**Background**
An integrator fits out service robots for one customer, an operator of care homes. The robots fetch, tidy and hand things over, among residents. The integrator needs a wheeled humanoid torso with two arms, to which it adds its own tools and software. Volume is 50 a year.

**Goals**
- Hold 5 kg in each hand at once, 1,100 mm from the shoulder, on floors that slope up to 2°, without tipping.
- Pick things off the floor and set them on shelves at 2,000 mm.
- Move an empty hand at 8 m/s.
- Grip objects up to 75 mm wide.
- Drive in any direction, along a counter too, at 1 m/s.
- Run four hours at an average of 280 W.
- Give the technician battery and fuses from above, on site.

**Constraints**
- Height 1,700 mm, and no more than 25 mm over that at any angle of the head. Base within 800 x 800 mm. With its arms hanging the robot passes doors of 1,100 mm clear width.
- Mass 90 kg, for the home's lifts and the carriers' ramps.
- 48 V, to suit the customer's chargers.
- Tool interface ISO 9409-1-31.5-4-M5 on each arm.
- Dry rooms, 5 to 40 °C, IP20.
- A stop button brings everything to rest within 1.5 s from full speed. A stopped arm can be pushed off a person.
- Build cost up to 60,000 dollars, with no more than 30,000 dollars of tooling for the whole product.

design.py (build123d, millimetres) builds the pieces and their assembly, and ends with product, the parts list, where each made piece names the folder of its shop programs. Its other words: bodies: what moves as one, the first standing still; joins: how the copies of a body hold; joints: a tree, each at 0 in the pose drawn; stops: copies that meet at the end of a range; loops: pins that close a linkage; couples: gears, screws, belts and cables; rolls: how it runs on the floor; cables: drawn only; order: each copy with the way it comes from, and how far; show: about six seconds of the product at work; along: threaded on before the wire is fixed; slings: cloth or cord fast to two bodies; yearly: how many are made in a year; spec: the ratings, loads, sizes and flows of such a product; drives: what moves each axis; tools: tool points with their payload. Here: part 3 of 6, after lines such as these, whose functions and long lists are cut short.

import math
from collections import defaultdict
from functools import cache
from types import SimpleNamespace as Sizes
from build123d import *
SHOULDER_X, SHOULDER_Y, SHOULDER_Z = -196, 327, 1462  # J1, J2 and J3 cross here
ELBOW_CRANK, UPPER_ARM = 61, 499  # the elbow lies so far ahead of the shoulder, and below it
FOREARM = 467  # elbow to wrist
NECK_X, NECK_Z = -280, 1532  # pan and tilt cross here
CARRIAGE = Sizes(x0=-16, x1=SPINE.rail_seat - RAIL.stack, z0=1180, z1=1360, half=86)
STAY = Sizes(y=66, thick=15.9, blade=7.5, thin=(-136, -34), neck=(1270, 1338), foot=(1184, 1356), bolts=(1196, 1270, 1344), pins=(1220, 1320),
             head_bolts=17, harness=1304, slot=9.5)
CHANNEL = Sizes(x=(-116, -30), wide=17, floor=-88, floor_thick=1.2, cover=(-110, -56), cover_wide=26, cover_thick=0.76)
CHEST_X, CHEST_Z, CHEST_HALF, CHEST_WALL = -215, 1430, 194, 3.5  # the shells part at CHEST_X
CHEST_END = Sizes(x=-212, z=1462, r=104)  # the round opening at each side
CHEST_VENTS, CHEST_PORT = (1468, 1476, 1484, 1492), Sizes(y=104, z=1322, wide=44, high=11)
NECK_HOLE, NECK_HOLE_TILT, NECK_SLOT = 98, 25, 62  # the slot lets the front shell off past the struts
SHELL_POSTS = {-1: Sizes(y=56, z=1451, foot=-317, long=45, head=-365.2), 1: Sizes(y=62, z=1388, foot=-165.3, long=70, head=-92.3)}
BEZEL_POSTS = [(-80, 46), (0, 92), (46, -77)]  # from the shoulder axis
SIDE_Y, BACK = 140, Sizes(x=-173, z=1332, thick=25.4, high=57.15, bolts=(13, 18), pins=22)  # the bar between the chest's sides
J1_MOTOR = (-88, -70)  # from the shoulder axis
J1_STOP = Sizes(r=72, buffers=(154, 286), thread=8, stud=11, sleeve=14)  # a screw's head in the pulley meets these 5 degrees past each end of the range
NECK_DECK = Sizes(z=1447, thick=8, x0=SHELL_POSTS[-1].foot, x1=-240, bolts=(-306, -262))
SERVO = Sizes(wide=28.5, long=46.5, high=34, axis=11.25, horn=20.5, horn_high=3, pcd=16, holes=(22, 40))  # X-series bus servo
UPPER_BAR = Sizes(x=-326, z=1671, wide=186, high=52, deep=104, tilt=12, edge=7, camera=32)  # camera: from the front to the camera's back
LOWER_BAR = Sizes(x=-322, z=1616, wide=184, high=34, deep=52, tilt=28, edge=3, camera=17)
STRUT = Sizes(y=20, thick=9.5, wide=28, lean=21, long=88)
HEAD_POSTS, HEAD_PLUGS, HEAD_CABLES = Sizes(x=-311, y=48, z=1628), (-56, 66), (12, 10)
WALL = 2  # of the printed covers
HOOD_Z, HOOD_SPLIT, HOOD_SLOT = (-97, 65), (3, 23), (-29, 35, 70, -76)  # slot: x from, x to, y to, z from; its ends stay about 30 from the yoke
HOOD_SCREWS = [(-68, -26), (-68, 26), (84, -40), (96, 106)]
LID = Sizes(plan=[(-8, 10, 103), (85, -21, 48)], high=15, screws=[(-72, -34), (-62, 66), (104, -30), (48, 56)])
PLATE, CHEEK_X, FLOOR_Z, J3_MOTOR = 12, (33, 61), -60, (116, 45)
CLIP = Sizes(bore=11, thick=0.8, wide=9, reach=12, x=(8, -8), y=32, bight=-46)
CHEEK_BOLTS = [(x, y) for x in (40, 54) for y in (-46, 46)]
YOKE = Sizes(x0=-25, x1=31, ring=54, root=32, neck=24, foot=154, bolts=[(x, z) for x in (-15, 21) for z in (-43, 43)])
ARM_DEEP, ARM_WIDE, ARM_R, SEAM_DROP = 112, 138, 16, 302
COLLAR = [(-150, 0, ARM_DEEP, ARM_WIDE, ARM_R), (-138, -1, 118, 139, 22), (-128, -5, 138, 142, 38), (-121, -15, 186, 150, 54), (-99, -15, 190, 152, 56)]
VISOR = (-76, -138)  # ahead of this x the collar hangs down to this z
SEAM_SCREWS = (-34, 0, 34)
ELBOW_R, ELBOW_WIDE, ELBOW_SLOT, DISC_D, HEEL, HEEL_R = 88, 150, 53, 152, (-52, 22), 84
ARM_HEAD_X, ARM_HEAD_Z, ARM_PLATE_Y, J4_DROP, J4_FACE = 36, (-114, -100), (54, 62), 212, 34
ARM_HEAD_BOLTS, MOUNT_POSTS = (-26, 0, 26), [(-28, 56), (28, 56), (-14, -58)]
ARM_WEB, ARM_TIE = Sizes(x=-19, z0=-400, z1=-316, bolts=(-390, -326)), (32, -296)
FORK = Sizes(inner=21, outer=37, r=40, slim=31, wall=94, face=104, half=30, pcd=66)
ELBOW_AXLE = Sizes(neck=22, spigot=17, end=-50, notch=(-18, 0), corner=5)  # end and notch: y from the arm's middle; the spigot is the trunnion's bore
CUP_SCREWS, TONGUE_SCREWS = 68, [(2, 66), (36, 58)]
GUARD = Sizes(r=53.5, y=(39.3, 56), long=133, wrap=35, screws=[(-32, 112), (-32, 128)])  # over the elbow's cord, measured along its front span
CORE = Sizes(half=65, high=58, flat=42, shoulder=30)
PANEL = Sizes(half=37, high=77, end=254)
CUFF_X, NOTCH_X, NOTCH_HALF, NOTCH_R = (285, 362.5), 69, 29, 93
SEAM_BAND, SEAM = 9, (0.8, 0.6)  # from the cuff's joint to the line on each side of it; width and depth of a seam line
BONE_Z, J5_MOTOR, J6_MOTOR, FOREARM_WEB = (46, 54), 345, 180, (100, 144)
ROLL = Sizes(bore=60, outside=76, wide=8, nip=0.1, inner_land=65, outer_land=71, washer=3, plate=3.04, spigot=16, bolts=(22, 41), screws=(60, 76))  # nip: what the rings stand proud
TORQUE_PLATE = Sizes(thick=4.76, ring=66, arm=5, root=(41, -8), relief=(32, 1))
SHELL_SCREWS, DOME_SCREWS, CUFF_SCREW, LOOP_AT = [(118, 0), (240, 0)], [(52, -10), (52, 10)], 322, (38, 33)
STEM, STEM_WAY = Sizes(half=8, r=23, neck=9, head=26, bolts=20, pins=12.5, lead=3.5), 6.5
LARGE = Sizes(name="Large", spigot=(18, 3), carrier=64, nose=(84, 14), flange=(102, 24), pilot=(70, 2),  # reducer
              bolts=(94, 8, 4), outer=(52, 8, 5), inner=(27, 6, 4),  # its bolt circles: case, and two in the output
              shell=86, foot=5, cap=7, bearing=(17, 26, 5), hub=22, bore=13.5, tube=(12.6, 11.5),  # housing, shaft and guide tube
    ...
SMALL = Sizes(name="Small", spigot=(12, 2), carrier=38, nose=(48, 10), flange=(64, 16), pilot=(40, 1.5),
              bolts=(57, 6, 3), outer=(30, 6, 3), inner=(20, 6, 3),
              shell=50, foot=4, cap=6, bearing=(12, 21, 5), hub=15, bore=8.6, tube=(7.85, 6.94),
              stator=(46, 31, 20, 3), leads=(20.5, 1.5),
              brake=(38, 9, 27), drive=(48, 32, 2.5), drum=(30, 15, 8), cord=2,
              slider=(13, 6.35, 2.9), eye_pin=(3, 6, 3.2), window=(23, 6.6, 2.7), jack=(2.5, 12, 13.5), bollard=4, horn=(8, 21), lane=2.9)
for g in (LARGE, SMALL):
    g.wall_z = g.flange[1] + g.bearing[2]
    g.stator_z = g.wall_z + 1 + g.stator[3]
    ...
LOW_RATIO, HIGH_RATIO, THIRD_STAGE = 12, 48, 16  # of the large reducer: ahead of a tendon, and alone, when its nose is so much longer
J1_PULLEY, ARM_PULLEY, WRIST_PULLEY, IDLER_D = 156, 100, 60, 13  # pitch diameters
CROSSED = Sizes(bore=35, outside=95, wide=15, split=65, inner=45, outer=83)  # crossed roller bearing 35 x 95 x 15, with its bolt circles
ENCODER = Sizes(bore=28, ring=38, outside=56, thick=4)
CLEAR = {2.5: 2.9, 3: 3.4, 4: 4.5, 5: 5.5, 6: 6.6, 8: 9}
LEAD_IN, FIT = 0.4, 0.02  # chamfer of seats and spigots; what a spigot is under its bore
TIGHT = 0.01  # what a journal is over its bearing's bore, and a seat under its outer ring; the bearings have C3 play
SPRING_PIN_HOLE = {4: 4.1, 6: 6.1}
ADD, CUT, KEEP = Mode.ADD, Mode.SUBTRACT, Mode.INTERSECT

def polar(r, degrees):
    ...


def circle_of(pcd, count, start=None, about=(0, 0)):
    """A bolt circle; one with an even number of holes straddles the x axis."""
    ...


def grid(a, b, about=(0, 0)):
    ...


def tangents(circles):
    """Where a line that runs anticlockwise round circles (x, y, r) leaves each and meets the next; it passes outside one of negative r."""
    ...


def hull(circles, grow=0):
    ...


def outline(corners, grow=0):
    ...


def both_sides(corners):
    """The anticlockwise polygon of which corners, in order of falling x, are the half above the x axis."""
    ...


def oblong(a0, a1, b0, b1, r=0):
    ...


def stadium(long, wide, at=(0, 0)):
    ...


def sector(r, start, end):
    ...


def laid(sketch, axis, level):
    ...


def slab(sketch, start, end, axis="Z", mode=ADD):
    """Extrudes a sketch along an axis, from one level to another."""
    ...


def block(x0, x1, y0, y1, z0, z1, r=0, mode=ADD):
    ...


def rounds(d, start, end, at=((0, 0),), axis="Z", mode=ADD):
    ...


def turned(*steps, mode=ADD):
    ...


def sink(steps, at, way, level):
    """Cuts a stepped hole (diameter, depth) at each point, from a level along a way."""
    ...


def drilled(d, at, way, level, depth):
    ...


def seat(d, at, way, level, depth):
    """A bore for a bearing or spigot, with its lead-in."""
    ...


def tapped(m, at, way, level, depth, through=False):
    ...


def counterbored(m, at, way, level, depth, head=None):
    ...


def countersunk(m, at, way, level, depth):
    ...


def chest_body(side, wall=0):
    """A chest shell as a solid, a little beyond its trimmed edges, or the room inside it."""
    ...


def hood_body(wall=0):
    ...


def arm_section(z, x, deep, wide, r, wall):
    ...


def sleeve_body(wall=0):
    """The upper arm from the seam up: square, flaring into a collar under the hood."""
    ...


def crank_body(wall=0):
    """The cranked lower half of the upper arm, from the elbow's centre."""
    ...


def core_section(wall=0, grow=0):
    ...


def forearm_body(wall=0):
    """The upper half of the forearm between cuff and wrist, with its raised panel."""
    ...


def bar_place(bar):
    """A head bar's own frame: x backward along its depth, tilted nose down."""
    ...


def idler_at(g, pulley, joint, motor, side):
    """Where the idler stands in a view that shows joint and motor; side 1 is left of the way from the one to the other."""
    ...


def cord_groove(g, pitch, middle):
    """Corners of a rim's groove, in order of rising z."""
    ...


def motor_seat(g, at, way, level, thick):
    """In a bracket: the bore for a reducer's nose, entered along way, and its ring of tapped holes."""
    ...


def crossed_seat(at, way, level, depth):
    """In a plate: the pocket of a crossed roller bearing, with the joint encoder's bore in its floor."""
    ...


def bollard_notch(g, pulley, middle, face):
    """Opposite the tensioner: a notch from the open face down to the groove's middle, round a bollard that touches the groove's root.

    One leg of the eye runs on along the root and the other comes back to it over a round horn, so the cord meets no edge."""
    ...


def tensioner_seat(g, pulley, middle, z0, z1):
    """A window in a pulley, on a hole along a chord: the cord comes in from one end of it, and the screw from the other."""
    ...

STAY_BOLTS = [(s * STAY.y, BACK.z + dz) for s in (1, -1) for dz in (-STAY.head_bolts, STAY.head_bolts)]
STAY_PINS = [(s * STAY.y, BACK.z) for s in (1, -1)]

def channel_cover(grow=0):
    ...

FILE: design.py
def make_stay():
    """The right one. Its foot lies over the rail's blocks; the harness runs in the channel of its blade."""
    s, front, foot = STAY, BACK.x + BACK.thick / 2, CARRIAGE.x0
    (low, high), inner, outer = (BACK.z - BACK.high / 2, BACK.z + BACK.high / 2), s.y - s.thick / 2, s.y + s.thick / 2
    with BuildPart() as stay:
        slab(outline([(foot, s.foot[0], 1), (foot, s.foot[1], 1), (s.thin[1], s.foot[1], 10), (-60, s.neck[1], 20), (-105, s.neck[1], 20), (s.thin[0], high, 10),
                      (front, high, 1), (front, low, 1), (s.thin[0], low, 10), (-102, s.neck[0], 20), (-62, s.neck[0], 20), (s.thin[1], s.foot[0], 6)]), inner, outer, "Y")
        block(*s.thin, inner, outer - s.blade, 1100, 1400, mode=CUT)
        c = CHANNEL
        way = lambda x0, x1: oblong(x0, x1, s.harness - c.wide / 2, s.harness + c.wide / 2, 5)
        slab(way(*c.x), outer - s.blade + c.floor_thick, outer, "Y", CUT)
        slab(way(c.x[0], c.floor), inner, outer, "Y", CUT)
        slab(channel_cover(0.1), outer - c.cover_thick, outer, "Y", CUT)
        tapped(6, [(s.y, z) for z in s.bolts], "-X", foot, 12)
        drilled(SPRING_PIN_HOLE[6], [(s.y, z) for z in s.pins], "-X", foot, 14)
        tapped(8, STAY_BOLTS[:2], "+X", front, 17)
        drilled(SPRING_PIN_HOLE[6], STAY_PINS[:1], "+X", front, 14)
    return stay.part


# ================================================================ chest
J1_IDLER = idler_at(LARGE, J1_PULLEY, (0, 0), J1_MOTOR, 1)
J1_BUFFERS = [polar(J1_STOP.r, angle) for angle in J1_STOP.buffers]
BACK_BOLTS, BACK_PINS = grid(*BACK.bolts, (BACK.x, BACK.z)), [(BACK.x, BACK.z + s * BACK.pins) for s in (-1, 1)]
BACK_HOLES, BACK_PIN_HOLES = ([(x - SHOULDER_X, z - SHOULDER_Z) for x, z in holes] for holes in (BACK_BOLTS, BACK_PINS))
DECK_HOLES = [(x - SHOULDER_X, NECK_DECK.z + NECK_DECK.thick / 2 - SHOULDER_Z) for x in NECK_DECK.bolts]
SHELL_HOLES = {side: [(p.y, p.z), (-p.y, p.z)] for side, p in SHELL_POSTS.items()}
SERVO_FEET = [(x, y) for x in (-8, -8 + SERVO.holes[1]) for y in (-SERVO.holes[0] / 2, SERVO.holes[0] / 2)]
PAN_FEET = [(y, -x) for x, y in SERVO_FEET]  # the pan servo's case points to the left, where the tilt servo's lead never swings
SERVO_SIDES = [(x, z) for x in (4, 28) for z in (11, 23)]


def make_chest_back():
    """A stout bar, which takes each arm's moment in torsion from the side plate to the stay; two ears carry the rear shell."""
    x0, x1, low, high, post = BACK.x - BACK.thick / 2, BACK.x + BACK.thick / 2, BACK.z - BACK.high / 2, BACK.z + BACK.high / 2, SHELL_POSTS[1]
    with BuildPart() as back:
        ear = [(post.y + 7, high, 9), (post.y + 7, post.z + 7, 6), (post.y - 7, post.z + 7, 6), (post.y - 7, high, 9)]
        slab(outline([(-SIDE_Y, low, 1), (SIDE_Y, low, 1), (SIDE_Y, high, 1), *ear, *((-y, z, r) for y, z, r in ear[::-1]), (-SIDE_Y, high, 1)]), x0, x1, "X")
        slab(oblong(-50, 50, low + 12, high - 12, 10), x0, x1, "X", CUT)  # both harnesses come in here
        for s in (1, -1):
            slab(stadium(34, 24, (s * 100, BACK.z)), x0, x1, "X", CUT)
            tapped(6, BACK_BOLTS, "-Y" if s > 0 else "+Y", s * SIDE_Y, 15)
            drilled(SPRING_PIN_HOLE[6], BACK_PINS, "-Y" if s > 0 else "+Y", s * SIDE_Y, 14)  # the pins take the arm's moment
        drilled(CLEAR[8], STAY_BOLTS, "+X", x0, BACK.thick)
        drilled(SPRING_PIN_HOLE[6], STAY_PINS, "-X", x1, 14)
        drilled(8, SHELL_HOLES[1], "-X", x1, x1 - post.foot)
        tapped(3, SHELL_HOLES[1], "-X", post.foot, 7)
    return back.part


def make_chest_side():
    """About the shoulder axis; y = 0 is the inner face."""
    with BuildPart() as side:
        slab(hull([(*BACK_PIN_HOLES[0], 9), (*BACK_HOLES[2], 10), (*BEZEL_POSTS[2], 12), (0, 0, 55), (*BEZEL_POSTS[1], 8), (*BEZEL_POSTS[0], 8),
                   (DECK_HOLES[0][0], DECK_HOLES[0][1], 10), (*J1_MOTOR, 53)]), 0, PLATE, "Y")
        slab(outline([(-78, 45, 3.5), (-37, 42, 5), (-12, 55, 30), (22, 52, 4), (-2, 85, 5)]), 0, PLATE, "Y", CUT)
        slab(outline([(-109, -3, 5), (-55, -3, 5), (-51, 21, 5), (-73, 21, 5), (-84, 41, 4)]), 0, PLATE, "Y", CUT)
        slab(oblong(-19, 4, -118, -84, 10), 0, PLATE, "Y", CUT)
        crossed_seat((0, 0), "-Y", PLATE, 6)
        motor_seat(LARGE, J1_MOTOR, "+Y", 0, PLATE)
        tapped(5, [J1_IDLER], "-Y", PLATE, PLATE, through=True)
        tapped(J1_STOP.thread, J1_BUFFERS, "-Y", PLATE, PLATE, through=True)
        drilled(CLEAR[6], BACK_HOLES, "-Y", PLATE, PLATE)
        drilled(SPRING_PIN_HOLE[6], BACK_PIN_HOLES, "-Y", PLATE, PLATE)
        drilled(CLEAR[4], DECK_HOLES, "-Y", PLATE, PLATE)
        drilled(CLEAR[3], BEZEL_POSTS, "-Y", PLATE, PLATE)
    return side.part

def bearing_spigot():
    """Corners of the spigot that a J1 or J3 pulley has in its bearing, from the encoder's end to the rim at z = 1."""
    return [(ENCODER.bore - 0.04, -CROSSED.wide - 6, LEAD_IN), (ENCODER.bore - 0.04, -CROSSED.wide + 1), (CROSSED.bore - FIT, -CROSSED.wide + 1, LEAD_IN),
            (CROSSED.bore - FIT, 0), (58, 0), (58, 1)]


def make_shoulder_pulley():
    """z = 0 lies on the bearing's inner ring; x points to the robot's rear."""
    with BuildPart() as pulley:
        rim = J1_PULLEY + LARGE.cord
        turned((18, -CROSSED.wide - 6), *bearing_spigot(), (rim, 1), *cord_groove(LARGE, J1_PULLEY, 6.5), (rim, PLATE), (24 - FIT, PLATE),
               (24 - FIT, PLATE + 3, LEAD_IN), (18, PLATE + 3))
        tapped(4, circle_of(CROSSED.inner, 8), "+Z", 0, PLATE, through=True)
        tapped(5, [(0, J1_STOP.r), (0, -J1_STOP.r)], "+Z", 1, PLATE - 1, through=True)
        counterbored(6, YOKE.bolts, "+Z", 1, PLATE)
        drilled(20, [(x, s * y) for x, y in (*(polar(62, a) for a in (45, 75, 105, 135)), (43, 12), (-43, 12)) for s in (1, -1)], "+Z", 1, PLATE)
        tensioner_seat(LARGE, "shoulder", 6.5, 1, PLATE)
        bollard_notch(LARGE, "shoulder", 6.5, PLATE)
    return pulley.part


def make_bezel():
    """Closes the chest's side round the shoulder; about the shoulder axis, y as in the robot."""
    floor, top, d = CHEST_HALF - 15, CHEST_HALF + 0.6, 163
    with BuildPart() as dish:
        turned((0, floor), (d - 6, floor), (d, top + 1), (d - 5, top + 2.5), (d - 8, floor + 9), (d - 19, floor + 9), (d - 22, floor + 2.5), (0, floor + 2.5))
    with BuildPart() as bezel:
        rounds(2 * CHEST_END.r - 1, top, top + 2.5, [(CHEST_END.x - SHOULDER_X, 0)], "Y")
        fillet(bezel.edges().filter_by(GeomType.CIRCLE).group_by(Axis.Y)[-1], 2)
        rounds(d - 4, top, top + 3, axis="Y", mode=CUT)
        add(Rot(-90, 0, 0) * dish.part)
        for x, z in BEZEL_POSTS:
            slab(hull([(x, z, 5.5), (0.8 * x, 0.8 * z, 9)]), floor - 2, floor + 1, "Y")
        rounds(9, SIDE_Y + PLATE, floor, BEZEL_POSTS, "Y")
        rounds(128, floor - 3, CHEST_HALF, axis="Y", mode=CUT)
        drilled(2.3, BEZEL_POSTS, "+Y", SIDE_Y + PLATE, 10)
    return bezel.part


def neck_hole():
    """The opening for the neck: a plane tangent to the chest's face there."""
    return Plane((NECK_X - 2, 0, 1548), x_dir=(0, 1, 0), z_dir=Vector(0, 0, 1).rotate(Axis.Y, -NECK_HOLE_TILT))


def make_chest_shell(side):
    with BuildPart() as shell:
        add(chest_body(side))
        block(*sorted((CHEST_X + 0.3 * side, CHEST_X + 300 * side)), -CHEST_HALF, CHEST_HALF, 1200, 1700, mode=KEEP)
        add(chest_body(side, CHEST_WALL), mode=CUT)
        if side > 0:
            for opening in chest_openings():
                slab(opening, CHEST_X + 30, 0, "X", CUT)
        else:
            add(Solid.make_cylinder(NECK_HOLE / 2, 50, neck_hole().offset(-24)), mode=CUT)
            block(NECK_X, CHEST_X, -NECK_SLOT / 2, NECK_SLOT / 2, NECK_Z, 1600, mode=CUT)
        counterbored(3, SHELL_HOLES[side], "-X" if side > 0 else "+X", SHELL_POSTS[side].head + 4 * side, 12, head=4)
    return shell.part


def make_neck_gusset():
    """Fills the front shell's slot behind the neck; its lip is bonded under the rear shell."""
    half, under = NECK_SLOT / 2 - 0.5, CHEST_WALL + 2.6
    with BuildPart() as lip:
        add(chest_body(1, CHEST_WALL + 0.1))
        block(CHEST_X - 3, CHEST_X + 18, -half, half, NECK_Z, 1600, mode=KEEP)
        add(chest_body(1, under), mode=CUT)
    with BuildPart() as gusset:
        add(chest_body(-1))
        block(NECK_X + 10, CHEST_X - 0.3, -half, half, NECK_Z, 1600, mode=KEEP)
        add(chest_body(-1, under + 1), mode=CUT)
        add(Solid.make_cylinder(NECK_HOLE / 2, 50, neck_hole().offset(-24)), mode=CUT)
        add(lip.part)
    return gusset.part


def chest_openings():
    """In the rear shell: a window for each stay and its harness, two ports and the vents."""
    p = CHEST_PORT
    return [*(oblong(*sorted((s * (STAY.y - 24), s * (STAY.y + 11))), BACK.z - 38, BACK.z + 32, 7) for s in (1, -1)),
            *(oblong(s * p.y - p.wide / 2, s * p.y + p.wide / 2, p.z - p.high / 2, p.z + p.high / 2, 3.5) for s in (1, -1)),
            *(stadium(124, 3.5, (0, z)) for z in CHEST_VENTS)]


def make_neck_deck():
    d = NECK_DECK
    with BuildPart() as deck:
        block(d.x0, d.x1, -SIDE_Y, SIDE_Y, 0, d.thick, 3)
        for s, start in ((1, 22), (-1, 42)):
            block(d.x0 + 13, d.x1 - 10, *sorted((s * start, s * 124)), 0, d.thick, 10, CUT)
            tapped(4, [(x, d.thick / 2) for x in d.bolts], "-Y" if s > 0 else "+Y", s * SIDE_Y, 10)
        drilled(21.5, [(NECK_X, 0)], "+Z", 0, d.thick)
        drilled(CLEAR[2.5], [(NECK_X + x, y) for x, y in PAN_FEET], "+Z", 0, d.thick)
        tapped(3, [(y, z - d.z) for y, z in SHELL_HOLES[-1]], "+X", d.x0, 7)
    return deck.part


# ================================================================ head, from the neck's centre
TABLE_Z = NECK_DECK.z + NECK_DECK.thick + SERVO.high + SERVO.horn_high - NECK_Z
TABLE_HOLES = [(z - SERVO.high / 2, -x) for x, z in SERVO_SIDES]
ANGLE_FEET, TABLE_WAY, NECK_SCREW = [(30, y) for y in (-7, 7)], (0, 28), (0, -14)
STRUT_LEAN = Rot(0, -STRUT.lean, 0)


def make_servo_case():
    with BuildPart() as case:
        block(-SERVO.axis, SERVO.long - SERVO.axis, -SERVO.wide / 2, SERVO.wide / 2, 0, SERVO.high, 2)
        drilled(8.1, [(0, 0)], "+Z", 0, SERVO.high)
        drilled(2.5, SERVO_FEET, "+Z", 0, 5)
        drilled(2.5, SERVO_SIDES, "+Y", -SERVO.wide / 2, 4)
        drilled(2.5, SERVO_SIDES, "-Y", SERVO.wide / 2, 4)
    return case.part


def make_servo_horns():
    low, high = -SERVO.horn_high, SERVO.high + SERVO.horn_high
    with BuildPart() as horns:
        turned((0, low), (SERVO.horn, low), (SERVO.horn, -0.05), (8, -0.05), (8, SERVO.high + 0.05), (SERVO.horn, SERVO.high + 0.05), (SERVO.horn, high), (0, high))
        rounds(2.5, low, high, circle_of(SERVO.pcd, 4), mode=CUT)
    return horns.part


def make_turntable():
    with BuildPart() as table:
        rounds(80, TABLE_Z, TABLE_Z + 4)
        countersunk(2.5, circle_of(SERVO.pcd, 4), "-Z", TABLE_Z + 4, 4)
        tapped(3, [(s * x, y) for x, y in ANGLE_FEET for s in (1, -1)], "-Z", TABLE_Z + 4, 4, through=True)
        drilled(8, [TABLE_WAY], "-Z", TABLE_Z + 4, 4)  # the tilt servo's lead
    return table.part


def make_servo_angle():
    """One of two that hold the tilt servo on the turntable."""
    x, z = SERVO.wide / 2, TABLE_Z + 4
    with BuildPart() as angle:
        slab(outline([(x, z), (35, z), (35, z + 4), (x + 5, z + 4), (x + 5, 2), (x, 2)]), -12, 12, "Y")
        rounds(CLEAR[2.5], x, x + 5, TABLE_HOLES, "X", CUT)
        drilled(CLEAR[3], ANGLE_FEET, "+Z", z, 4)
        tapped(3, [NECK_SCREW], "+X", x, 5, through=True)
    return angle.part


def make_neck_cover():
    with BuildPart() as cover:
        for d, top, mode in ((80, 28, ADD), (80 - 2 * WALL, 28 - WALL, CUT)):
            with BuildSketch(Plane.XZ):
                with BuildLine():
                    Polyline((0, top), (0, TABLE_Z + 4), (d / 2, TABLE_Z + 4), (d / 2, -6))
                    EllipticalCenterArc((0, -6), d / 2, top + 6, start_angle=0, arc_size=90)
                make_face()
            revolve(axis=Axis.Z, mode=mode)
        for s in (1, -1):
            block(-45, 27, *sorted((s * (STRUT.y - 1), s * (STRUT.y + STRUT.thick + 1))), -17, 40, 1, CUT)
        rounds(22, -50, -STRUT.y, axis="Y", mode=CUT)
        rounds(22, STRUT.y, 50, axis="Y", mode=CUT)
        angle = -SERVO.wide / 2 - 5
        rounds(10, -39, angle - 3.5, [NECK_SCREW], "X")
        rounds(7, angle - 3.5, angle, [NECK_SCREW], "X")
        counterbored(3, [NECK_SCREW], "+X", -40, 40 + angle, head=32 + angle)
    return cover.part


def make_strut():
    """Drawn upright from the tilt axis; y = 0 is its middle."""
    with BuildPart() as strut:
        half = STRUT.thick / 2
        slab(outline([(-STRUT.wide / 2, -STRUT.wide / 2, 13.9), (STRUT.wide / 2, -STRUT.wide / 2, 13.9), (STRUT.wide / 2, STRUT.long, 2),
                      (-STRUT.wide / 2, STRUT.long, 2)]), -half, half, "Y")
        rounds(CLEAR[2.5], -half, half, circle_of(SERVO.pcd, 4), "Y", CUT)
        tapped(4, [(0, 0)], "-Z", STRUT.long, 9)
    return strut.part


def bar_blank(bar, grow=0, front=0):
    with BuildPart() as blank:
        slab(stadium(bar.wide + 2 * grow, bar.high + 2 * grow), -bar.deep / 2 + front, bar.deep / 2 + grow, "X")
        fillet(blank.edges().group_by(Axis.X)[-1], bar.edge + grow)
    return blank.part


def rear_seam(bar):
    """The line round a head bar's rear panel."""
    panel = lambda inset: stadium(bar.wide - 2 * inset, bar.high - 2 * inset)
    slab(panel(bar.edge + 1) - panel(bar.edge + 1 + SEAM[0]), bar.deep / 2 - SEAM[1], bar.deep / 2, "X", CUT)


def in_head(bar):
    return Pos(-NECK_X, 0, -NECK_Z) * bar_place(bar)


def window_outline(bar, grow=0):
    return stadium(bar.wide - 10 + 2 * grow, bar.high - 10 + 2 * grow)


POST_PLACES = [(HEAD_POSTS.x - NECK_X, s * HEAD_POSTS.y) for s in (1, -1)]
CAMERA_THREADS = [(-12, s * 22) for s in (1, -1)]
CAMERA_SCREWS = [(x + UPPER_BAR.camera - UPPER_BAR.deep / 2, y) for x, y in CAMERA_THREADS]


def make_upper_bar():
    b = UPPER_BAR
    with BuildPart() as bar:
        add(bar_blank(b))
        add(bar_blank(b, -WALL, 4), mode=CUT)
        slab(window_outline(b, 0.2), -b.deep / 2, -b.deep / 2 + 2, "X", CUT)
        slab(window_outline(b, -2), -b.deep / 2, -b.deep / 2 + 5, "X", CUT)
        block(-b.deep / 2 + 4, -b.deep / 2 + b.camera, -30, 30, -b.high / 2 + 1, -15)  # the camera's seat
        counterbored(3, CAMERA_SCREWS, "+Z", -b.high / 2, b.high / 2 - 15, head=7)
        drilled(15, [(HEAD_PLUGS[0], 0)], "-X", b.deep / 2, WALL)
        rear_seam(b)
    with BuildPart() as head:
        add(in_head(b) * bar.part)
        rounds(16, HEAD_POSTS.z - NECK_Z, b.z - NECK_Z - b.high / 2 + 6, POST_PLACES)
        drilled(2.3, POST_PLACES, "+Z", HEAD_POSTS.z - NECK_Z, 12)
    return head.part


def make_lower_bar():
    b = LOWER_BAR
    with BuildPart() as bar:
        add(bar_blank(b))
        slab(window_outline(b, 0.2), -b.deep / 2, -b.deep / 2 + 2, "X", CUT)
        slab(window_outline(b, -2), -b.deep / 2, -b.deep / 2 + b.camera, "X", CUT)
        for y0, y1 in ((-15, 15), (-83, -60)):  # hollow behind the camera, beside the sockets and screws
            slab(oblong(y0, y1, 7 - b.high / 2, b.high / 2 - 7, 9), -b.deep / 2, b.deep / 2 - 3, "X", CUT)
        drilled(15, [(HEAD_PLUGS[1], 0)], "-X", b.deep / 2, b.deep - b.camera + 1)
        rear_seam(b)
    with BuildPart() as socket:
        for s in (1, -1):
            y = s * (STRUT.y + STRUT.thick / 2)
            block(-STRUT.wide / 2 - 0.2, STRUT.wide / 2 + 0.2, y - STRUT.thick / 2 - 0.2, y + STRUT.thick / 2 + 0.2, 40, STRUT.long)
            rounds(CLEAR[4], STRUT.long, STRUT.long + 8, [(0, y)])
            rounds(7.5, STRUT.long + 8, STRUT.long + 40, [(0, y)])
    with BuildPart() as head:
        add(in_head(b) * bar.part)
        add(STRUT_LEAN * socket.part, mode=CUT)
        drilled(16.8, POST_PLACES, "+Z", HEAD_POSTS.z - NECK_Z, 30)
        sink([(6.5, 0), (6.5, 38), (3.2, 38), (3.2, 46)], POST_PLACES, "+Z", HEAD_POSTS.z - NECK_Z - 46)
    return head.part


def make_window(bar):
    with BuildPart() as window:
        slab(window_outline(bar), 0, 2)
    return window.part


def make_camera(wide, high, deep):
    """A camera module; x = 0 is its back."""
    with BuildPart() as camera:
        slab(oblong(-wide / 2, wide / 2, -high / 2, high / 2, 3), -deep, 0, "X")
        rounds(0.5 * high, -deep - 2, -deep, [(y * wide, 0) for y in (-0.38, 0, 0.38)], "X")
        if deep > 20:
            drilled(3, CAMERA_THREADS, "+Z", -high / 2, 6)
    return camera.part


# ================================================================ shoulders, from the shoulder's centre
J3_IDLER = idler_at(LARGE, ARM_PULLEY, (0, 0), J3_MOTOR, -1)
CLIP_SCREWS = [(x, CLIP.y + CLIP.reach) for x in CLIP.x]
TWIST_PINS = circle_of(CROSSED.inner, 2, 0)


def make_yoke():
    """Carries the J2 motor on the J1 pulley. Its neck is slim where it swings in the hood's slot."""
    y = YOKE
    with BuildPart() as yoke:
        neck = both_sides([(-y.ring + 1, y.root, 3), (-y.ring - 10, y.root, 6), (-y.ring - 26, y.neck, 12), (34 - y.foot, y.neck, 12), (17 - y.foot, 50, 6), (-y.foot, 50, 2)])
        slab(outline(neck), y.x0, y.x1, "X")
        slab(hull([(0, 0, y.ring), (-y.ring + 3, y.root + 9, -9), (-y.ring - 6, y.root - 1, 1), (-y.ring - 6, 1 - y.root, 1), (-y.ring + 3, -y.root - 9, -9)]),
             y.x1 - PLATE, y.x1, "X")
        slab(oblong(14 - y.foot, -y.ring - 11, 8 - y.neck, y.neck - 8, 10), y.x0, y.x1, "X", CUT)
        rounds(12, y.x0, y.x1, [(10 - y.foot, s * 28) for s in (1, -1)], "X", CUT)
        slab(oblong(-y.ring - 30, -y.ring + 6, -8.5, 8.5, 7), y.x0, y.x0 + 18, "X", CUT)  # lets the harness through to the motor's tail
        motor_seat(LARGE, (0, 0), "+X", y.x1 - PLATE, PLATE)
        seat(24, [(0, 0)], "+Y", -y.foot, 18)
        tapped(6, y.bolts, "+Y", -y.foot, 13)
    return yoke.part


def make_cheek():
    """Joins the J2 output to the shoulder's floor."""
    x0, x1 = CHEEK_X
    with BuildPart() as cheek:
        slab(hull([(-52, FLOOR_Z + 2, 2), (52, FLOOR_Z + 2, 2), (48, FLOOR_Z + 20, 6), (0, 0, 38), (-48, FLOOR_Z + 20, 6)]), x0, x1, "X")
        drilled(LARGE.nose[0] + 3, [(0, 0)], "+X", x0, THIRD_STAGE)  # round the reducer's nose
        slab(oblong(-22, 22, FLOOR_Z + 10, 0), x0, x0 + THIRD_STAGE, "X", CUT)  # leaves no feather edge where that runs into the slot
        slab(oblong(-39, 39, FLOOR_Z - 10, FLOOR_Z + 19, 6.9), x0, x1, "X", CUT)  # the harness comes back through here
        seat(LARGE.spigot[0], [(0, 0)], "+X", x0 + THIRD_STAGE, PLATE)
        drilled(CLEAR[5], circle_of(*LARGE.outer[:2]), "+X", x0, x1 - x0)
        tapped(6, CHEEK_BOLTS, "+Z", FLOOR_Z, 15)
    return cheek.part


def make_shoulder_floor():
    with BuildPart() as floor:
        low = FLOOR_Z - PLATE
        slab(hull([(*HOOD_SCREWS[0], 8), (0, 0, 54), (86, -44, 12), (*J3_MOTOR, 53), (*HOOD_SCREWS[3], 8), (*HOOD_SCREWS[1], 8)]), low, FLOOR_Z)
        rounds(CROSSED.outside + 11, FLOOR_Z - CROSSED.wide - 6, low)
        slab(outline([(4, 58, 5), (66, 58, 5), (88, 101, 5)]), low, FLOOR_Z, mode=CUT)
        slab(oblong(-70, -55, -18, 18, 5), low, FLOOR_Z, mode=CUT)
        crossed_seat((0, 0), "+Z", FLOOR_Z - CROSSED.wide - 6, CROSSED.wide)
        motor_seat(LARGE, J3_MOTOR, "-Z", FLOOR_Z, PLATE)
        tapped(5, [J3_IDLER], "+Z", low, PLATE, through=True)
        tapped(4, HOOD_SCREWS, "+Z", low, PLATE, through=True)
        tapped(3, CLIP_SCREWS, "-Z", FLOOR_Z, PLATE, through=True)
        drilled(CLEAR[6], CHEEK_BOLTS, "+Z", low, PLATE)
    return floor.part


def make_twist_pulley():
    """z = 0 lies on the bearing's inner ring, and points down the arm."""
    with BuildPart() as pulley:
        rim = ARM_PULLEY + LARGE.cord
        turned((18, -CROSSED.wide - 6, 2), *bearing_spigot(), (rim, 1), *cord_groove(LARGE, ARM_PULLEY, 6.5), (rim, PLATE), (58, PLATE), (58, 19), (30 - FIT, 19),
               (30 - FIT, 22, LEAD_IN), (18, 22))
        drilled(CLEAR[4], circle_of(CROSSED.inner, 8), "+Z", 0, 19)
        drilled(SPRING_PIN_HOLE[4], TWIST_PINS, "-Z", 19, 6)
        drilled(12, [polar(38, a) for a in (-40, -15, 10, 170, 195, 220)], "+Z", 1, PLATE)
        tensioner_seat(LARGE, "twist", 6.5, 1, PLATE)
        bollard_notch(LARGE, "twist", 6.5, PLATE)
    return pulley.part


def hood_slot():
    return oblong(*HOOD_SLOT[:2], -200, HOOD_SLOT[2], 6)


@cache
def whole_hood():
    with BuildPart() as hood:
        add(hood_body())
        add(hood_body(WALL), mode=CUT)
        rounds(12, HOOD_Z[0] + 1, FLOOR_Z - PLATE, HOOD_SCREWS)
        rounds(9, HOOD_Z[1] - 10, HOOD_Z[1] - 1, LID.screws)
        counterbored(4, HOOD_SCREWS, "+Z", HOOD_Z[0], 30, head=FLOOR_Z - PLATE - HOOD_Z[0] - 7)
        drilled(2.3, LID.screws, "-Z", HOOD_Z[1], 10)
        drilled(66, [(0, 0)], "+Z", HOOD_Z[0], WALL)
        slab(hood_slot(), 0, HOOD_Z[1], mode=CUT)  # the yoke swings through the slot
        slab(oblong(*HOOD_SLOT[:2], HOOD_SLOT[3], 10, 6), -200, -50, "Y", CUT)
    return hood.part


def make_hood(part):
    """The hood is printed in three: the front, and an inner and an outer rear, which are bonded."""
    x, y = HOOD_SPLIT
    with BuildPart() as hood:
        add(whole_hood())
        block(*{"front": (-200, x - 0.4, -200, 200), "inner": (x, 200, -200, y), "outer": (x, 200, y, 200)}[part], -200, 200, mode=KEEP)
    return hood.part


def make_lid():
    with BuildPart() as lid:
        top = HOOD_Z[1] + LID.high
        slab(hull(LID.plan), HOOD_Z[1], top)
        fillet(lid.edges().group_by(Axis.Z)[-1], 3)
        slab(hood_slot(), HOOD_Z[1], top, mode=CUT)
        slab(hull(LID.plan, -WALL) - offset(hood_slot(), WALL), HOOD_Z[1], top - WALL - 0.5, mode=CUT)
        rounds(10, HOOD_Z[1], top - 1, LID.screws)
        sink([(6.5, 0), (6.5, LID.high - 2.5), (3.2, LID.high - 2.5), (3.2, LID.high)], LID.screws, "-Z", top)
    return lid.part


# ================================================================ upper arms
ELBOW_AT = (-ELBOW_CRANK, -UPPER_ARM)
J4_IDLER = idler_at(LARGE, ARM_PULLEY, ELBOW_AT, (0, -J4_DROP), -1)
MOUNT_HOLES = [(x, z - J4_DROP) for x, z in MOUNT_POSTS]
WEB_HOLES = [(ARM_WEB.x, z) for z in ARM_WEB.bolts]
ARM_HEAD_HOLES = [(x, s * sum(ARM_PLATE_Y) / 2) for x in ARM_HEAD_BOLTS for s in (1, -1)]
SLEEVE_SCREWS = [(s * 27, sum(ARM_HEAD_Z) / 2) for s in (1, -1)]
J4_CORD = J4_FACE + LARGE.drum[2] - FORK.outer  # from the fork's face to the tendon
TRUNNION_SCREWS, JOURNAL_END = circle_of(41, 4), ARM_PLATE_Y[1] - FORK.inner - 2
CUP_PLACES = circle_of(CUP_SCREWS, 3, 30)
FRONT_SPAN = tangents([(0, 0, ARM_PULLEY / 2), (ELBOW_CRANK, UPPER_ARM - J4_DROP, LARGE.drum[0] / 2)])[1]
GUARD_LEAN = 180 - math.degrees(math.atan2(FRONT_SPAN[1].Y, FRONT_SPAN[1].X))
GUARD_SCREWS = [(round(p.X, 1), round(p.Y, 1)) for p in (Vector(*q).rotate(Axis.Z, -GUARD_LEAN) for q in GUARD.screws)]
ENCODER_LEAD = (-26, 0)  # from the elbow's axis


def at_elbow(points):
    return [(x + ELBOW_AT[0], z + ELBOW_AT[1]) for x, z in points]


def make_arm_head():
    with BuildPart() as head:
        block(-ARM_HEAD_X, ARM_HEAD_X, -ARM_PLATE_Y[1] - 1.5, ARM_PLATE_Y[1] + 1.5, *ARM_HEAD_Z, 4)
        seat(30, [(0, 0)], "-Z", ARM_HEAD_Z[1], 14)
        for s in (1, -1):
            slab(stadium(52, 14, (0, s * 41)), *ARM_HEAD_Z, mode=CUT)
        tapped(4, circle_of(CROSSED.inner, 8), "-Z", ARM_HEAD_Z[1], 14, through=True)
        drilled(SPRING_PIN_HOLE[4], TWIST_PINS, "-Z", ARM_HEAD_Z[1], 14)
        counterbored(4, ARM_HEAD_HOLES, "-Z", ARM_HEAD_Z[1], 14)
        tapped(3, SLEEVE_SCREWS, "+X", -ARM_HEAD_X, 7)
        tapped(3, SLEEVE_SCREWS, "-X", ARM_HEAD_X, 7)
    return head.part


def make_arm_plate():
    """The same on both sides of the upper arm; y = 0 is its middle."""
    half = (ARM_PLATE_Y[1] - ARM_PLATE_Y[0]) / 2
    with BuildPart() as plate:
        slab(hull([(35, ARM_HEAD_Z[0] - 1, 1), (-35, ARM_HEAD_Z[0] - 1, 1), (-28, -170, 20), (-28, -255, 20), (-84, -310, -40), (*ELBOW_AT, 42), (20, -304, 20),
                   (28, -255, 20), (28, -170, 20)]), -half, half, "Y")
        rounds(76, -half, half, [(0, -J4_DROP)], "Y", CUT)
        slab(hull([(-21, -358, 17), (-24, -362, 17)]), -half, half, "Y", CUT)
        for corners in ([(-4, -259), (-4, -279), (-37, -279), (-35, -317), (22, -317), (22, -287), (35, -287), (39, -247)],  # pockets, with a floor of 2
                        [(-42, -335), (-47, -382), (8, -382), (22, -335)], [(-62, -398), (-72, -426), (-8, -435), (3, -398)],
                        [(-76, -439), (-87, -472), (-20, -472), (-13, -447)]):
            slab(outline([(x, z, 5) for x, z in corners]), 2 - half, half, "Y", CUT)
        slab(oblong(-17, 17, -J4_DROP, -134, 10), -half, half, "Y", CUT)  # for the drive's socket and its cables
        seat(ENCODER.bore, [ELBOW_AT], "-Y", half, 2 * half)
        seat(ENCODER.bore, [ELBOW_AT], "+Y", -half, 2 * half)
        rounds(CLEAR[5], -half, half, [*MOUNT_HOLES, *WEB_HOLES, ARM_TIE], "Y", CUT)
        tapped(4, at_elbow(TRUNNION_SCREWS), "-Y", half, 2 * half, through=True)
        tapped(3, at_elbow([*CUP_PLACES, *TONGUE_SCREWS, *GUARD_SCREWS]), "-Y", half, 2 * half, through=True)
        tapped(4, [(x, 0) for x in ARM_HEAD_BOLTS], "-Z", ARM_HEAD_Z[0], 12)
    return plate.part


def make_motor_mount():
    """Holds the elbow motor off the arm plate, with the drum between them."""
    y0, y1 = J4_FACE - LARGE.nose[1], J4_FACE - 2
    with BuildPart() as mount:
        slab(hull([(*MOUNT_HOLES[2], 8), (*J4_IDLER, 8), (0, -J4_DROP, 52), (*MOUNT_HOLES[1], 8), (*MOUNT_HOLES[0], 8), (0, -J4_DROP, 52)]), y0, y1, "Y")
        rounds(14, y1, ARM_PLATE_Y[0], MOUNT_HOLES, "Y")
        motor_seat(LARGE, (0, -J4_DROP), "+Y", y0, PLATE)
        tapped(5, MOUNT_HOLES, "-Y", ARM_PLATE_Y[0], 10)
        tapped(5, [J4_IDLER], "-Y", y1, PLATE, through=True)
    return mount.part


def make_arm_web():
    w, y = ARM_WEB, ARM_PLATE_Y[0]
    with BuildPart() as web:
        slab(oblong(-y, y, w.z0, w.z1, 2), w.x - 5, w.x + 5, "X")
        slab(oblong(14 - y, y - 14, w.z0 + 12, w.z1 - 12, 14), w.x - 5, w.x + 5, "X", CUT)
        for s in (1, -1):
            tapped(5, WEB_HOLES, "-Y" if s > 0 else "+Y", s * y, 10)
    return web.part


def make_arm_tie():
    with BuildPart() as tie:
        slab(oblong(-6.35, 6.35, -6.35, 6.35), -ARM_PLATE_Y[0], ARM_PLATE_Y[0], "Y")
        for s in (1, -1):
            tapped(5, [(0, 0)], "-Y" if s > 0 else "+Y", s * ARM_PLATE_Y[0], 10)
        tapped(3, [(y, 0) for y in SEAM_SCREWS], "-X", 6.35, 12.7, through=True)
    return tie.part


def make_sleeve(side):
    """The front (-1) or rear (1) half of the upper arm's cover above the seam."""
    top = COLLAR[-2]
    with BuildPart() as sleeve:
        add(sleeve_body())
        block(-ARM_DEEP / 2 - 0.8, ARM_DEEP / 2 + 0.8, -ARM_WIDE / 2 - 0.8, ARM_WIDE / 2 + 0.8, -SEAM_DROP, 12 - SEAM_DROP, ARM_R + 0.8)  # the band at the seam
        add(sleeve_body(WALL), mode=CUT)
        if side > 0:
            rounds(10, ARM_TIE[0] + 6.35, ARM_DEEP / 2 - 1, [(y, ARM_TIE[1]) for y in SEAM_SCREWS], "X")
            counterbored(3, [(y, ARM_TIE[1]) for y in SEAM_SCREWS], "-X", ARM_DEEP / 2 + 0.8, 20, head=ARM_DEEP / 2 + 0.8 - ARM_TIE[0] - 6.35 - 14)
        else:
            visor = (arm_section(top[0] + 2, *top[1:], 0.1) - arm_section(top[0] + 2, *top[1:], WALL + 0.5)) & laid(oblong(-200, VISOR[0], -100, 100), "Z",
                top[0] + 2)
            extrude(visor, amount=top[0] + 2 - VISOR[1], dir=(0, 0, -1))
        rounds(10, top[1] + side * (top[2] / 2 - 0.8), side * ARM_HEAD_X, SLEEVE_SCREWS, "X")
        counterbored(3, SLEEVE_SCREWS, "-X" if side > 0 else "+X", side * (ARM_HEAD_X + 84), 84, head=78)
        block(*sorted((0.2 * side, 200 * side)), -100, 100, -400, 0, mode=KEEP)
    return sleeve.part


def make_crank_cover():
    """One side of the upper arm's cover below the seam, from the elbow's centre. Its tongue is screwed under the elbow cup."""
    y = ARM_PLATE_Y[1]
    with BuildPart() as cover:
        add(crank_body())
        add(crank_body(WALL), mode=CUT)
        slab(oblong(-8, 46, 60, 104, 4), y, ELBOW_WIDE / 2 - 4, "Y")
        rounds(2 * HEEL_R + 0.8, -100, 100, axis="Y", mode=CUT)
        rounds(2 * ELBOW_R + 0.8, ELBOW_SLOT - 0.4, 100, axis="Y", mode=CUT)
        slab(oblong(-8, 46, 51, 100, 4), y, y + 2, "Y")
        drilled(CLEAR[3], TONGUE_SCREWS, "+Y", y, 2)
        slab(oblong(-ELBOW_SLOT, ELBOW_SLOT, 0, 140, 14), -120, 0, "X", CUT)  # the forearm folds into this slot
        slab(oblong(-ELBOW_SLOT - 7, ELBOW_SLOT + 7, 84, 134, 12), -120, -20, "X", CUT)
        block(-120, -40, -100, 100, 0, 56, mode=CUT)  # ends where the front wall runs out on the cup
        block(-200, 200, 0.2, 100, 0, 300, mode=KEEP)
    return cover.part


def make_elbow_cup():
    """The cheek of the elbow, with half of its heel, which lies a step below the rim."""
    face = ELBOW_WIDE / 2
    with BuildPart() as cup:
        rounds(2 * ELBOW_R, ELBOW_SLOT, face, axis="Y")
        fillet(cup.edges().filter_by(GeomType.CIRCLE).group_by(Axis.Y)[-1], 4)
        rounds(2 * ELBOW_R - 2 * WALL - 1, ELBOW_SLOT, face - 5, axis="Y", mode=CUT)
        slab(sector(HEEL_R, *HEEL), 0.2, ELBOW_SLOT, "Y")
        slab(sector(ELBOW_R - 1, *HEEL), ELBOW_SLOT, ELBOW_SLOT + WALL, "Y")
        rounds(2 * HEEL_R - 2 * WALL - 1, 0, ELBOW_SLOT + WALL, axis="Y", mode=CUT)
        slab(sector(120, HEEL[1], 150), 0, ARM_PLATE_Y[1] + 3, "Y", CUT)
        drilled(DISC_D + 0.5, [(0, 0)], "-Y", face, 2)
        drilled(46, [(0, 0), *circle_of(DISC_D - 52, 3, 90)], "-Y", face, 6)  # the disc hides these windows
        rounds(10, ARM_PLATE_Y[1], face - 4, CUP_PLACES, "Y")
        counterbored(3, CUP_PLACES, "-Y", face - 2, 11, head=9)
    return cup.part


def make_elbow_disc():
    """Three magnets hold it on the heads of the cup's screws."""
    with BuildPart() as disc:
        with BuildSketch(Plane.XZ):
            with BuildLine():
                Polyline((0, 3.5), (0, 0), (DISC_D / 2, 0), (DISC_D / 2, 1.5))
                TangentArc((0, 3.5), (DISC_D / 2, 1.5), tangent=(1, 0))
            make_face()
        revolve(axis=Axis.Z)
        drilled(5.2, CUP_PLACES, "+Z", 0, 1)
    return disc.part


def elbow_journal():
    """Corners of an elbow pivot, from its flange to the journal that slides into its bearing (g6); z = 0 lies on the arm plate's outer face and points inward."""
    shoulder = ARM_PLATE_Y[1] - FORK.outer + 2
    return [(ELBOW_AXLE.spigot, -3), (50, -3, LEAD_IN), (50, 0), (ENCODER.bore - FIT, 0), (ENCODER.bore - FIT, shoulder - 0.1, LEAD_IN), (25 - TIGHT, shoulder - 0.1),
            (25 - TIGHT, JOURNAL_END, LEAD_IN)]


def make_trunnion():
    """The elbow's pivot on the side away from the pulley; its bore (H7) takes the axle's spigot."""
    with BuildPart() as trunnion:
        turned(*elbow_journal(), (ELBOW_AXLE.spigot, JOURNAL_END))
        drilled(CLEAR[4], TRUNNION_SCREWS, "+Z", -3, 3)
    return trunnion.part


def make_elbow_axle():
    """The pivot on the pulley's side runs on through the fork into the trunnion, so that both arm plates bear the tendon's pull edgewise."""
    a, face = ELBOW_AXLE, ARM_PLATE_Y[1]
    step, floor = 2 * face - JOURNAL_END - 1, JOURNAL_END - 4
    with BuildPart() as axle:
        turned(*elbow_journal(), (a.neck, JOURNAL_END), (a.neck, step, LEAD_IN), (a.spigot - TIGHT, step), (a.spigot - TIGHT, face - a.end, 1), (0, face - a.end),
               (0, floor), (a.spigot, floor))
        slab(oblong(0, a.neck, face - a.notch[1], face - a.notch[0], a.corner), -a.neck, a.neck, "Y", CUT)  # the harness crosses the elbow's axis in this notch
        drilled(CLEAR[4], TRUNNION_SCREWS, "+Z", -3, 3)
    return axle.part


def fork_outline(grow=0):
    return hull([(2 - FORK.face, 2 - FORK.half, 2), (0, 0, FORK.r), (2 - FORK.face, FORK.half - 2, 2)], grow)

def make_elbow_fork():
    """Turns on the axle and the trunnion, and carries the forearm on the roll hub."""
    f = FORK
    with BuildPart() as fork:
        slab(fork_outline(), -f.outer, f.outer, "Y")
        block(-f.wall, 100, -f.inner, f.inner, -50, 50, 5, CUT)
        slab(outline(both_sides([(-37, 26, 10), (-88, 21, 10)])), -f.outer, f.outer, "Y", CUT)
        # only the cheek that carries the pulley is of full width
        slab(oblong(-f.wall + 6, 50, -50, 50) - hull([(-f.wall, 2 - f.half, 3), (0, 0, f.slim), (-f.wall, f.half - 2, 3)]), -f.outer, 5 - f.inner, "Y", CUT)
        for s in (1, -1):
            seat(47 - TIGHT, [(0, 0)], "-Y" if s > 0 else "+Y", s * f.outer, 14)
        rounds(42, -f.outer, f.outer, axis="Y", mode=CUT)
        tapped(4, circle_of(f.pcd, 6), "-Y", f.outer, 10)
        slab(oblong(-52, ENCODER_LEAD[0] + 1.5, -3.5, 3.5, 3.4), f.outer - 3, f.outer, "Y", CUT)  # the joint encoder's lead
        seat(ROLL.spigot, [(0, 0)], "+X", -f.face, f.face - f.wall)
        drilled(CLEAR[5], grid(*ROLL.bolts), "+X", -f.face, f.face - f.wall)
        tapped(3, [(-f.wall - 5, 0)], "-Z", f.half + 2, 9)
        tapped(3, [(-f.wall - 5, 0)], "+Z", -f.half - 2, 9)
    return fork.part


def make_elbow_pulley():
    """z = 0 lies on the fork; its spigot holds the bearing in."""
    with BuildPart() as pulley:
        rim, middle = ARM_PULLEY + LARGE.cord, J4_CORD
        turned((42, -1.9), (46.85, -1.9, LEAD_IN), (46.85, 0), (2 * FORK.r, 0), (2 * FORK.r, middle - 5.5), (rim, middle - 5.5),
               *cord_groove(LARGE, ARM_PULLEY, middle), (rim, middle + 5.5), (ENCODER.outside, middle + 5.5, LEAD_IN), (ENCODER.outside, 10), (42, 10))
        counterbored(4, circle_of(FORK.pcd, 6), "-Z", middle + 5.5, middle + 5.5, head=middle - 2.5)
        tensioner_seat(LARGE, "elbow", middle, middle - 6, middle + 5.5)
        drilled(3.5, [ENCODER_LEAD], "-Z", 10, 10)
        bollard_notch(LARGE, "elbow", middle, middle + 5.5)
    return pulley.part


def make_cord_guard():
    """A channel over the elbow's front span, down past where it runs on to the pulley; its tab is screwed to the arm plate."""
    g, t, face = GUARD, WALL, ARM_PLATE_Y[1]
    ring = lambda r: (sector(g.r + t, 180, 180 + g.wrap) + oblong(-g.r - t, 0, 0, g.long)) - (Face(Wire.make_circle(r)) + oblong(-r, 1, 0, g.long + 1))
    with BuildPart() as upright:
        slab(ring(g.r), *g.y, "Y")
        slab(ring(FORK.r + 1.5) + (oblong(-g.r, -14, 0, 56) - Face(Wire.make_circle(FORK.r + 1.5))), g.y[0], g.y[0] + t, "Y")
        slab(ring(43.5), g.y[1] - t, g.y[1], "Y")
        slab(oblong(-g.r - t, -43.5, g.screws[0][1] - 5, g.long), g.y[1], face, "Y")
        slab(oblong(-g.r - t, g.screws[0][0] + 5, g.screws[0][1] - 5, g.long), face, face + t, "Y")
    with BuildPart() as guard:
        add(Rot(0, GUARD_LEAN, 0) * upright.part)
        drilled(CLEAR[3], GUARD_SCREWS, "+Y", face, t)
    return guard.part


def make_knuckle():
    """A band round the fork that fills the elbow's slot."""
    with BuildPart() as knuckle:
        shape = [(-FORK.face + 4, -40, 2), (0, 0, 56), (-FORK.face + 4, 40, 2)]
        slab(hull(shape), 2 - ELBOW_SLOT, FORK.outer - 1, "Y")
        slab(hull([(-FORK.face - 10, -36, 2), (0, 0, 56 - WALL), (-FORK.face - 10, 36, 2)]), -ELBOW_SLOT, FORK.outer, "Y", CUT)
        for s in (1, -1):
            block(-FORK.face + 2, -FORK.wall, -7, 7, *sorted((s * (FORK.half - 1), s * 41)))
            counterbored(3, [(-FORK.wall - 5, 0)], "-Z" if s > 0 else "+Z", s * 44, 16, head=7)
        slab(fork_outline(0.03), -8, 8, "Y", CUT)
        slab(sector(70, -35, 130), -16, -2, "Y", CUT)  # the harness sweeps along this slot
    return knuckle.part


# ================================================================ forearms and wrists, from the wrist's centre
J5_FACE, ROLL_X = FOREARM - FORK.face, J5_MOTOR + ROLL.washer  # the fork's face, and the front of the roll bearing
BULKHEAD_X = (J5_MOTOR - SMALL.nose[1] + TORQUE_PLATE.thick, ROLL_X + ROLL.wide - ROLL.nip)
TORQUE_FEET = [(s * ROLL.screws[0] / 2, s * ROLL.screws[1] / 2) for s in (1, -1)]
J6_IDLER = idler_at(SMALL, WRIST_PULLEY, (0, 0), (J6_MOTOR, 0), 1)
J6_CORD, WRIST_PINS, STEM_PINS = BONE_Z[1] + 2 + SMALL.drum[2], [(0, -8.5), (0, 8.5)], [(0, -STEM.pins), (0, STEM.pins)]
BULKHEAD_SCREWS, WEB_SCREWS = [(BULKHEAD_X[0] + 5, y) for y in (-23, -8, 8, 23)], [(FOREARM_WEB[0] + 8, 0), (FOREARM_WEB[1] - 10, 0)]


def bulkhead_outline():
    return hull([(0, 0, ROLL.outside / 2 + 4), (32, BONE_Z[0] - 4, 4), (-32, BONE_Z[0] - 4, 4), (0, 0, ROLL.outside / 2 + 4), (-32, 4 - BONE_Z[0], 4), (32, 4 - BONE_Z[0], 4)])


def make_bulkhead():
    """Holds the bearing that carries the forearm, and in front the two feet of the J5 motor's torque plate."""
    (front, rear), (half, deep) = BULKHEAD_X, TORQUE_PLATE.relief
    with BuildPart() as bulkhead:
        slab(bulkhead_outline(), front, rear, "X")
        block(front, front + deep, -50, 50, -half, half, mode=CUT)
        seat(ROLL.outside - TIGHT, [(0, 0)], "-X", rear, rear - ROLL_X)
        drilled(ROLL.outer_land, [(0, 0)], "-X", ROLL_X, 1)
        drilled(TORQUE_PLATE.ring + 2, [(0, 0)], "-X", ROLL_X, ROLL_X - front)
        tapped(4, grid(*ROLL.screws), "-X", rear, rear - front, through=True)
        for s in (1, -1):
            tapped(4, BULKHEAD_SCREWS, "-Z" if s > 0 else "+Z", s * BONE_Z[0], 9)
    return bulkhead.part


def make_torque_plate():
    t = TORQUE_PLATE
    with BuildPart() as plate:
        rounds(t.ring, 0, t.thick)
        for turn in (Rot(0, 0, 0), Rot(0, 0, 180)):
            slab(turn * hull([(*TORQUE_FEET[0], t.arm / 2), (*t.root, t.arm / 2)]), 0, t.thick)
            slab(turn * hull([(t.root[0] - 14, t.root[1], 6), (t.root[0] - 1, t.root[1], 4)]), 0, t.thick)
        rounds(10, 0, t.thick, TORQUE_FEET)
        drilled(SMALL.nose[0] + 0.3, [(0, 0)], "+Z", 0, t.thick)
        tapped(3, circle_of(*SMALL.bolts[:2]), "+Z", 0, t.thick, through=True)
        drilled(CLEAR[4], TORQUE_FEET, "+Z", 0, t.thick)
    return plate.part


def make_roll_washer():
    """Centres the J5 output on the roll hub, and clamps the bearing's inner ring."""
    with BuildPart() as washer:
        turned((SMALL.spigot[0], 0, LEAD_IN), (ROLL.inner_land, 0), (ROLL.inner_land, ROLL.washer), (ROLL.spigot - FIT, ROLL.washer),
               (ROLL.spigot - FIT, ROLL.washer + 2, LEAD_IN), (SMALL.spigot[0], ROLL.washer + 2))
        drilled(CLEAR[3], circle_of(*SMALL.outer[:2]), "+Z", 0, ROLL.washer)
    return washer.part


def make_roll_retainer():
    """Clamps the bearing's outer ring in the bulkhead."""
    with BuildPart() as retainer:
        slab(bulkhead_outline(), 0, ROLL.plate)
        drilled(ROLL.outer_land, [(0, 0)], "+Z", 0, ROLL.plate)
        countersunk(4, grid(*ROLL.screws), "-Z", ROLL.plate, ROLL.plate)
    return retainer.part


def make_roll_hub():
    """Takes the forearm's moment from the bearing to the fork, so that the J5 reducer has only the torque; z = 0 lies on the washer."""
    long = J5_FACE - ROLL_X
    with BuildPart() as hub:
        turned((ROLL.spigot, ROLL.nip, LEAD_IN), (ROLL.bore + TIGHT, ROLL.nip, LEAD_IN), (ROLL.bore + TIGHT, ROLL.wide), (ROLL.inner_land, ROLL.wide), (ROLL.inner_land, long),
               (ROLL.spigot - FIT, long), (ROLL.spigot - FIT, long + 3, LEAD_IN), (10, long + 3), (10, 10), (ROLL.spigot, 10))
        counterbored(3, circle_of(*SMALL.outer[:2]), "-Z", long, long, head=long - 7)
        tapped(5, grid(*ROLL.bolts), "-Z", long, long, through=True)
    return hub.part


def make_bone():
    """The forearm's upper and lower plate."""
    with BuildPart() as bone:
        z0, z1 = BONE_Z
        slab(hull([(0, 0, 23), (J6_MOTOR, -1, 35), (BULKHEAD_X[1] - 2, -34, 2), (BULKHEAD_X[1] - 2, 34, 2), (J6_MOTOR, 1, 35)]), z0, z1)
        for x0, x1, front, rear in ((29, 46, 17, 18), (58, 101, 19, 22), (214, 234, 27, 27), (246, 316, 27, 27)):  # windows, with their half widths
            slab(outline(both_sides([(x1, rear, 6.6), (x0, front, 6.6)])), z0, z1, mode=CUT)
        for s in (1, -1):
            block(107, 136, *sorted((s * 7, s * 23)), z0, z1, 6.6, CUT)
        seat(37 - TIGHT, [(0, 0)], "-Z", z1, 7)
        drilled(33, [(0, 0)], "-Z", z1, z1 - z0)
        motor_seat(SMALL, (J6_MOTOR, 0), "+Z", z0, z1 - z0)
        countersunk(3, WEB_SCREWS, "-Z", z1, z1 - z0)
        countersunk(4, BULKHEAD_SCREWS, "-Z", z1, z1 - z0)
        tapped(3, [*SHELL_SCREWS, *DOME_SCREWS, (CUFF_SCREW, 0)], "-Z", z1, z1 - z0, through=True)
        tapped(5, [J6_IDLER], "-Z", z1, z1 - z0, through=True)
    return bone.part


def make_forearm_web():
    with BuildPart() as web:
        slab(oblong(*FOREARM_WEB, -BONE_Z[0], BONE_Z[0], 2), -4, 4, "Y")
        slab(oblong(FOREARM_WEB[0] + 10, FOREARM_WEB[1] - 10, -30, 30, 10), -4, 4, "Y", CUT)
        for s in (1, -1):
            tapped(3, WEB_SCREWS, "-Z" if s > 0 else "+Z", s * BONE_Z[0], 9)
    return web.part


def band_line(x):
    slab(core_section(-1) - core_section(SEAM[1]), x - SEAM[0] / 2, x + SEAM[0] / 2, "X", CUT)


def make_cuff():
    with BuildPart() as cuff:
        slab(core_section(), CUFF_X[0] + 0.4, CUFF_X[1], "X")
        slab(core_section(WALL), CUFF_X[0], CUFF_X[1] - WALL, "X", CUT)
        rounds(ROLL.inner_land + 3, CUFF_X[0], CUFF_X[1], axis="X", mode=CUT)
        band_line(CUFF_X[0] + SEAM_BAND)
        for s in (1, -1):
            rounds(12, s * (BONE_Z[1] + 0.1), s * (CORE.high - 1), [(CUFF_SCREW, 0)])
            countersunk(3, [(CUFF_SCREW, 0)], "-Z" if s > 0 else "+Z", s * CORE.high, 4)
    return cuff.part


def make_forearm_cover():
    """Half of the forearm's cover, with its raised panel; the wrist hubs swing inside its hollow front."""
    with BuildPart() as cover:
        add(forearm_body())
        add(forearm_body(WALL), mode=CUT)
        slab(sector(NOTCH_R + WALL, -60, 60) & oblong(NOTCH_X, 200, 1 - CORE.half, CORE.half - 1), 0, NOTCH_HALF - 6)
        rounds(2 * NOTCH_R, 0, NOTCH_HALF, mode=CUT)
        block(NOTCH_X, 120, -31, 31, 0, NOTCH_HALF, mode=CUT)  # passes over the bone
        band_line(CUFF_X[0] - SEAM_BAND)
        rounds(10, BONE_Z[1], PANEL.high - 1, SHELL_SCREWS)
        counterbored(3, SHELL_SCREWS, "-Z", PANEL.high, 30, head=PANEL.high - BONE_Z[1] - 2)
        block(0, 400, -100, 100, 0, 0.2, mode=CUT)
    return cover.part
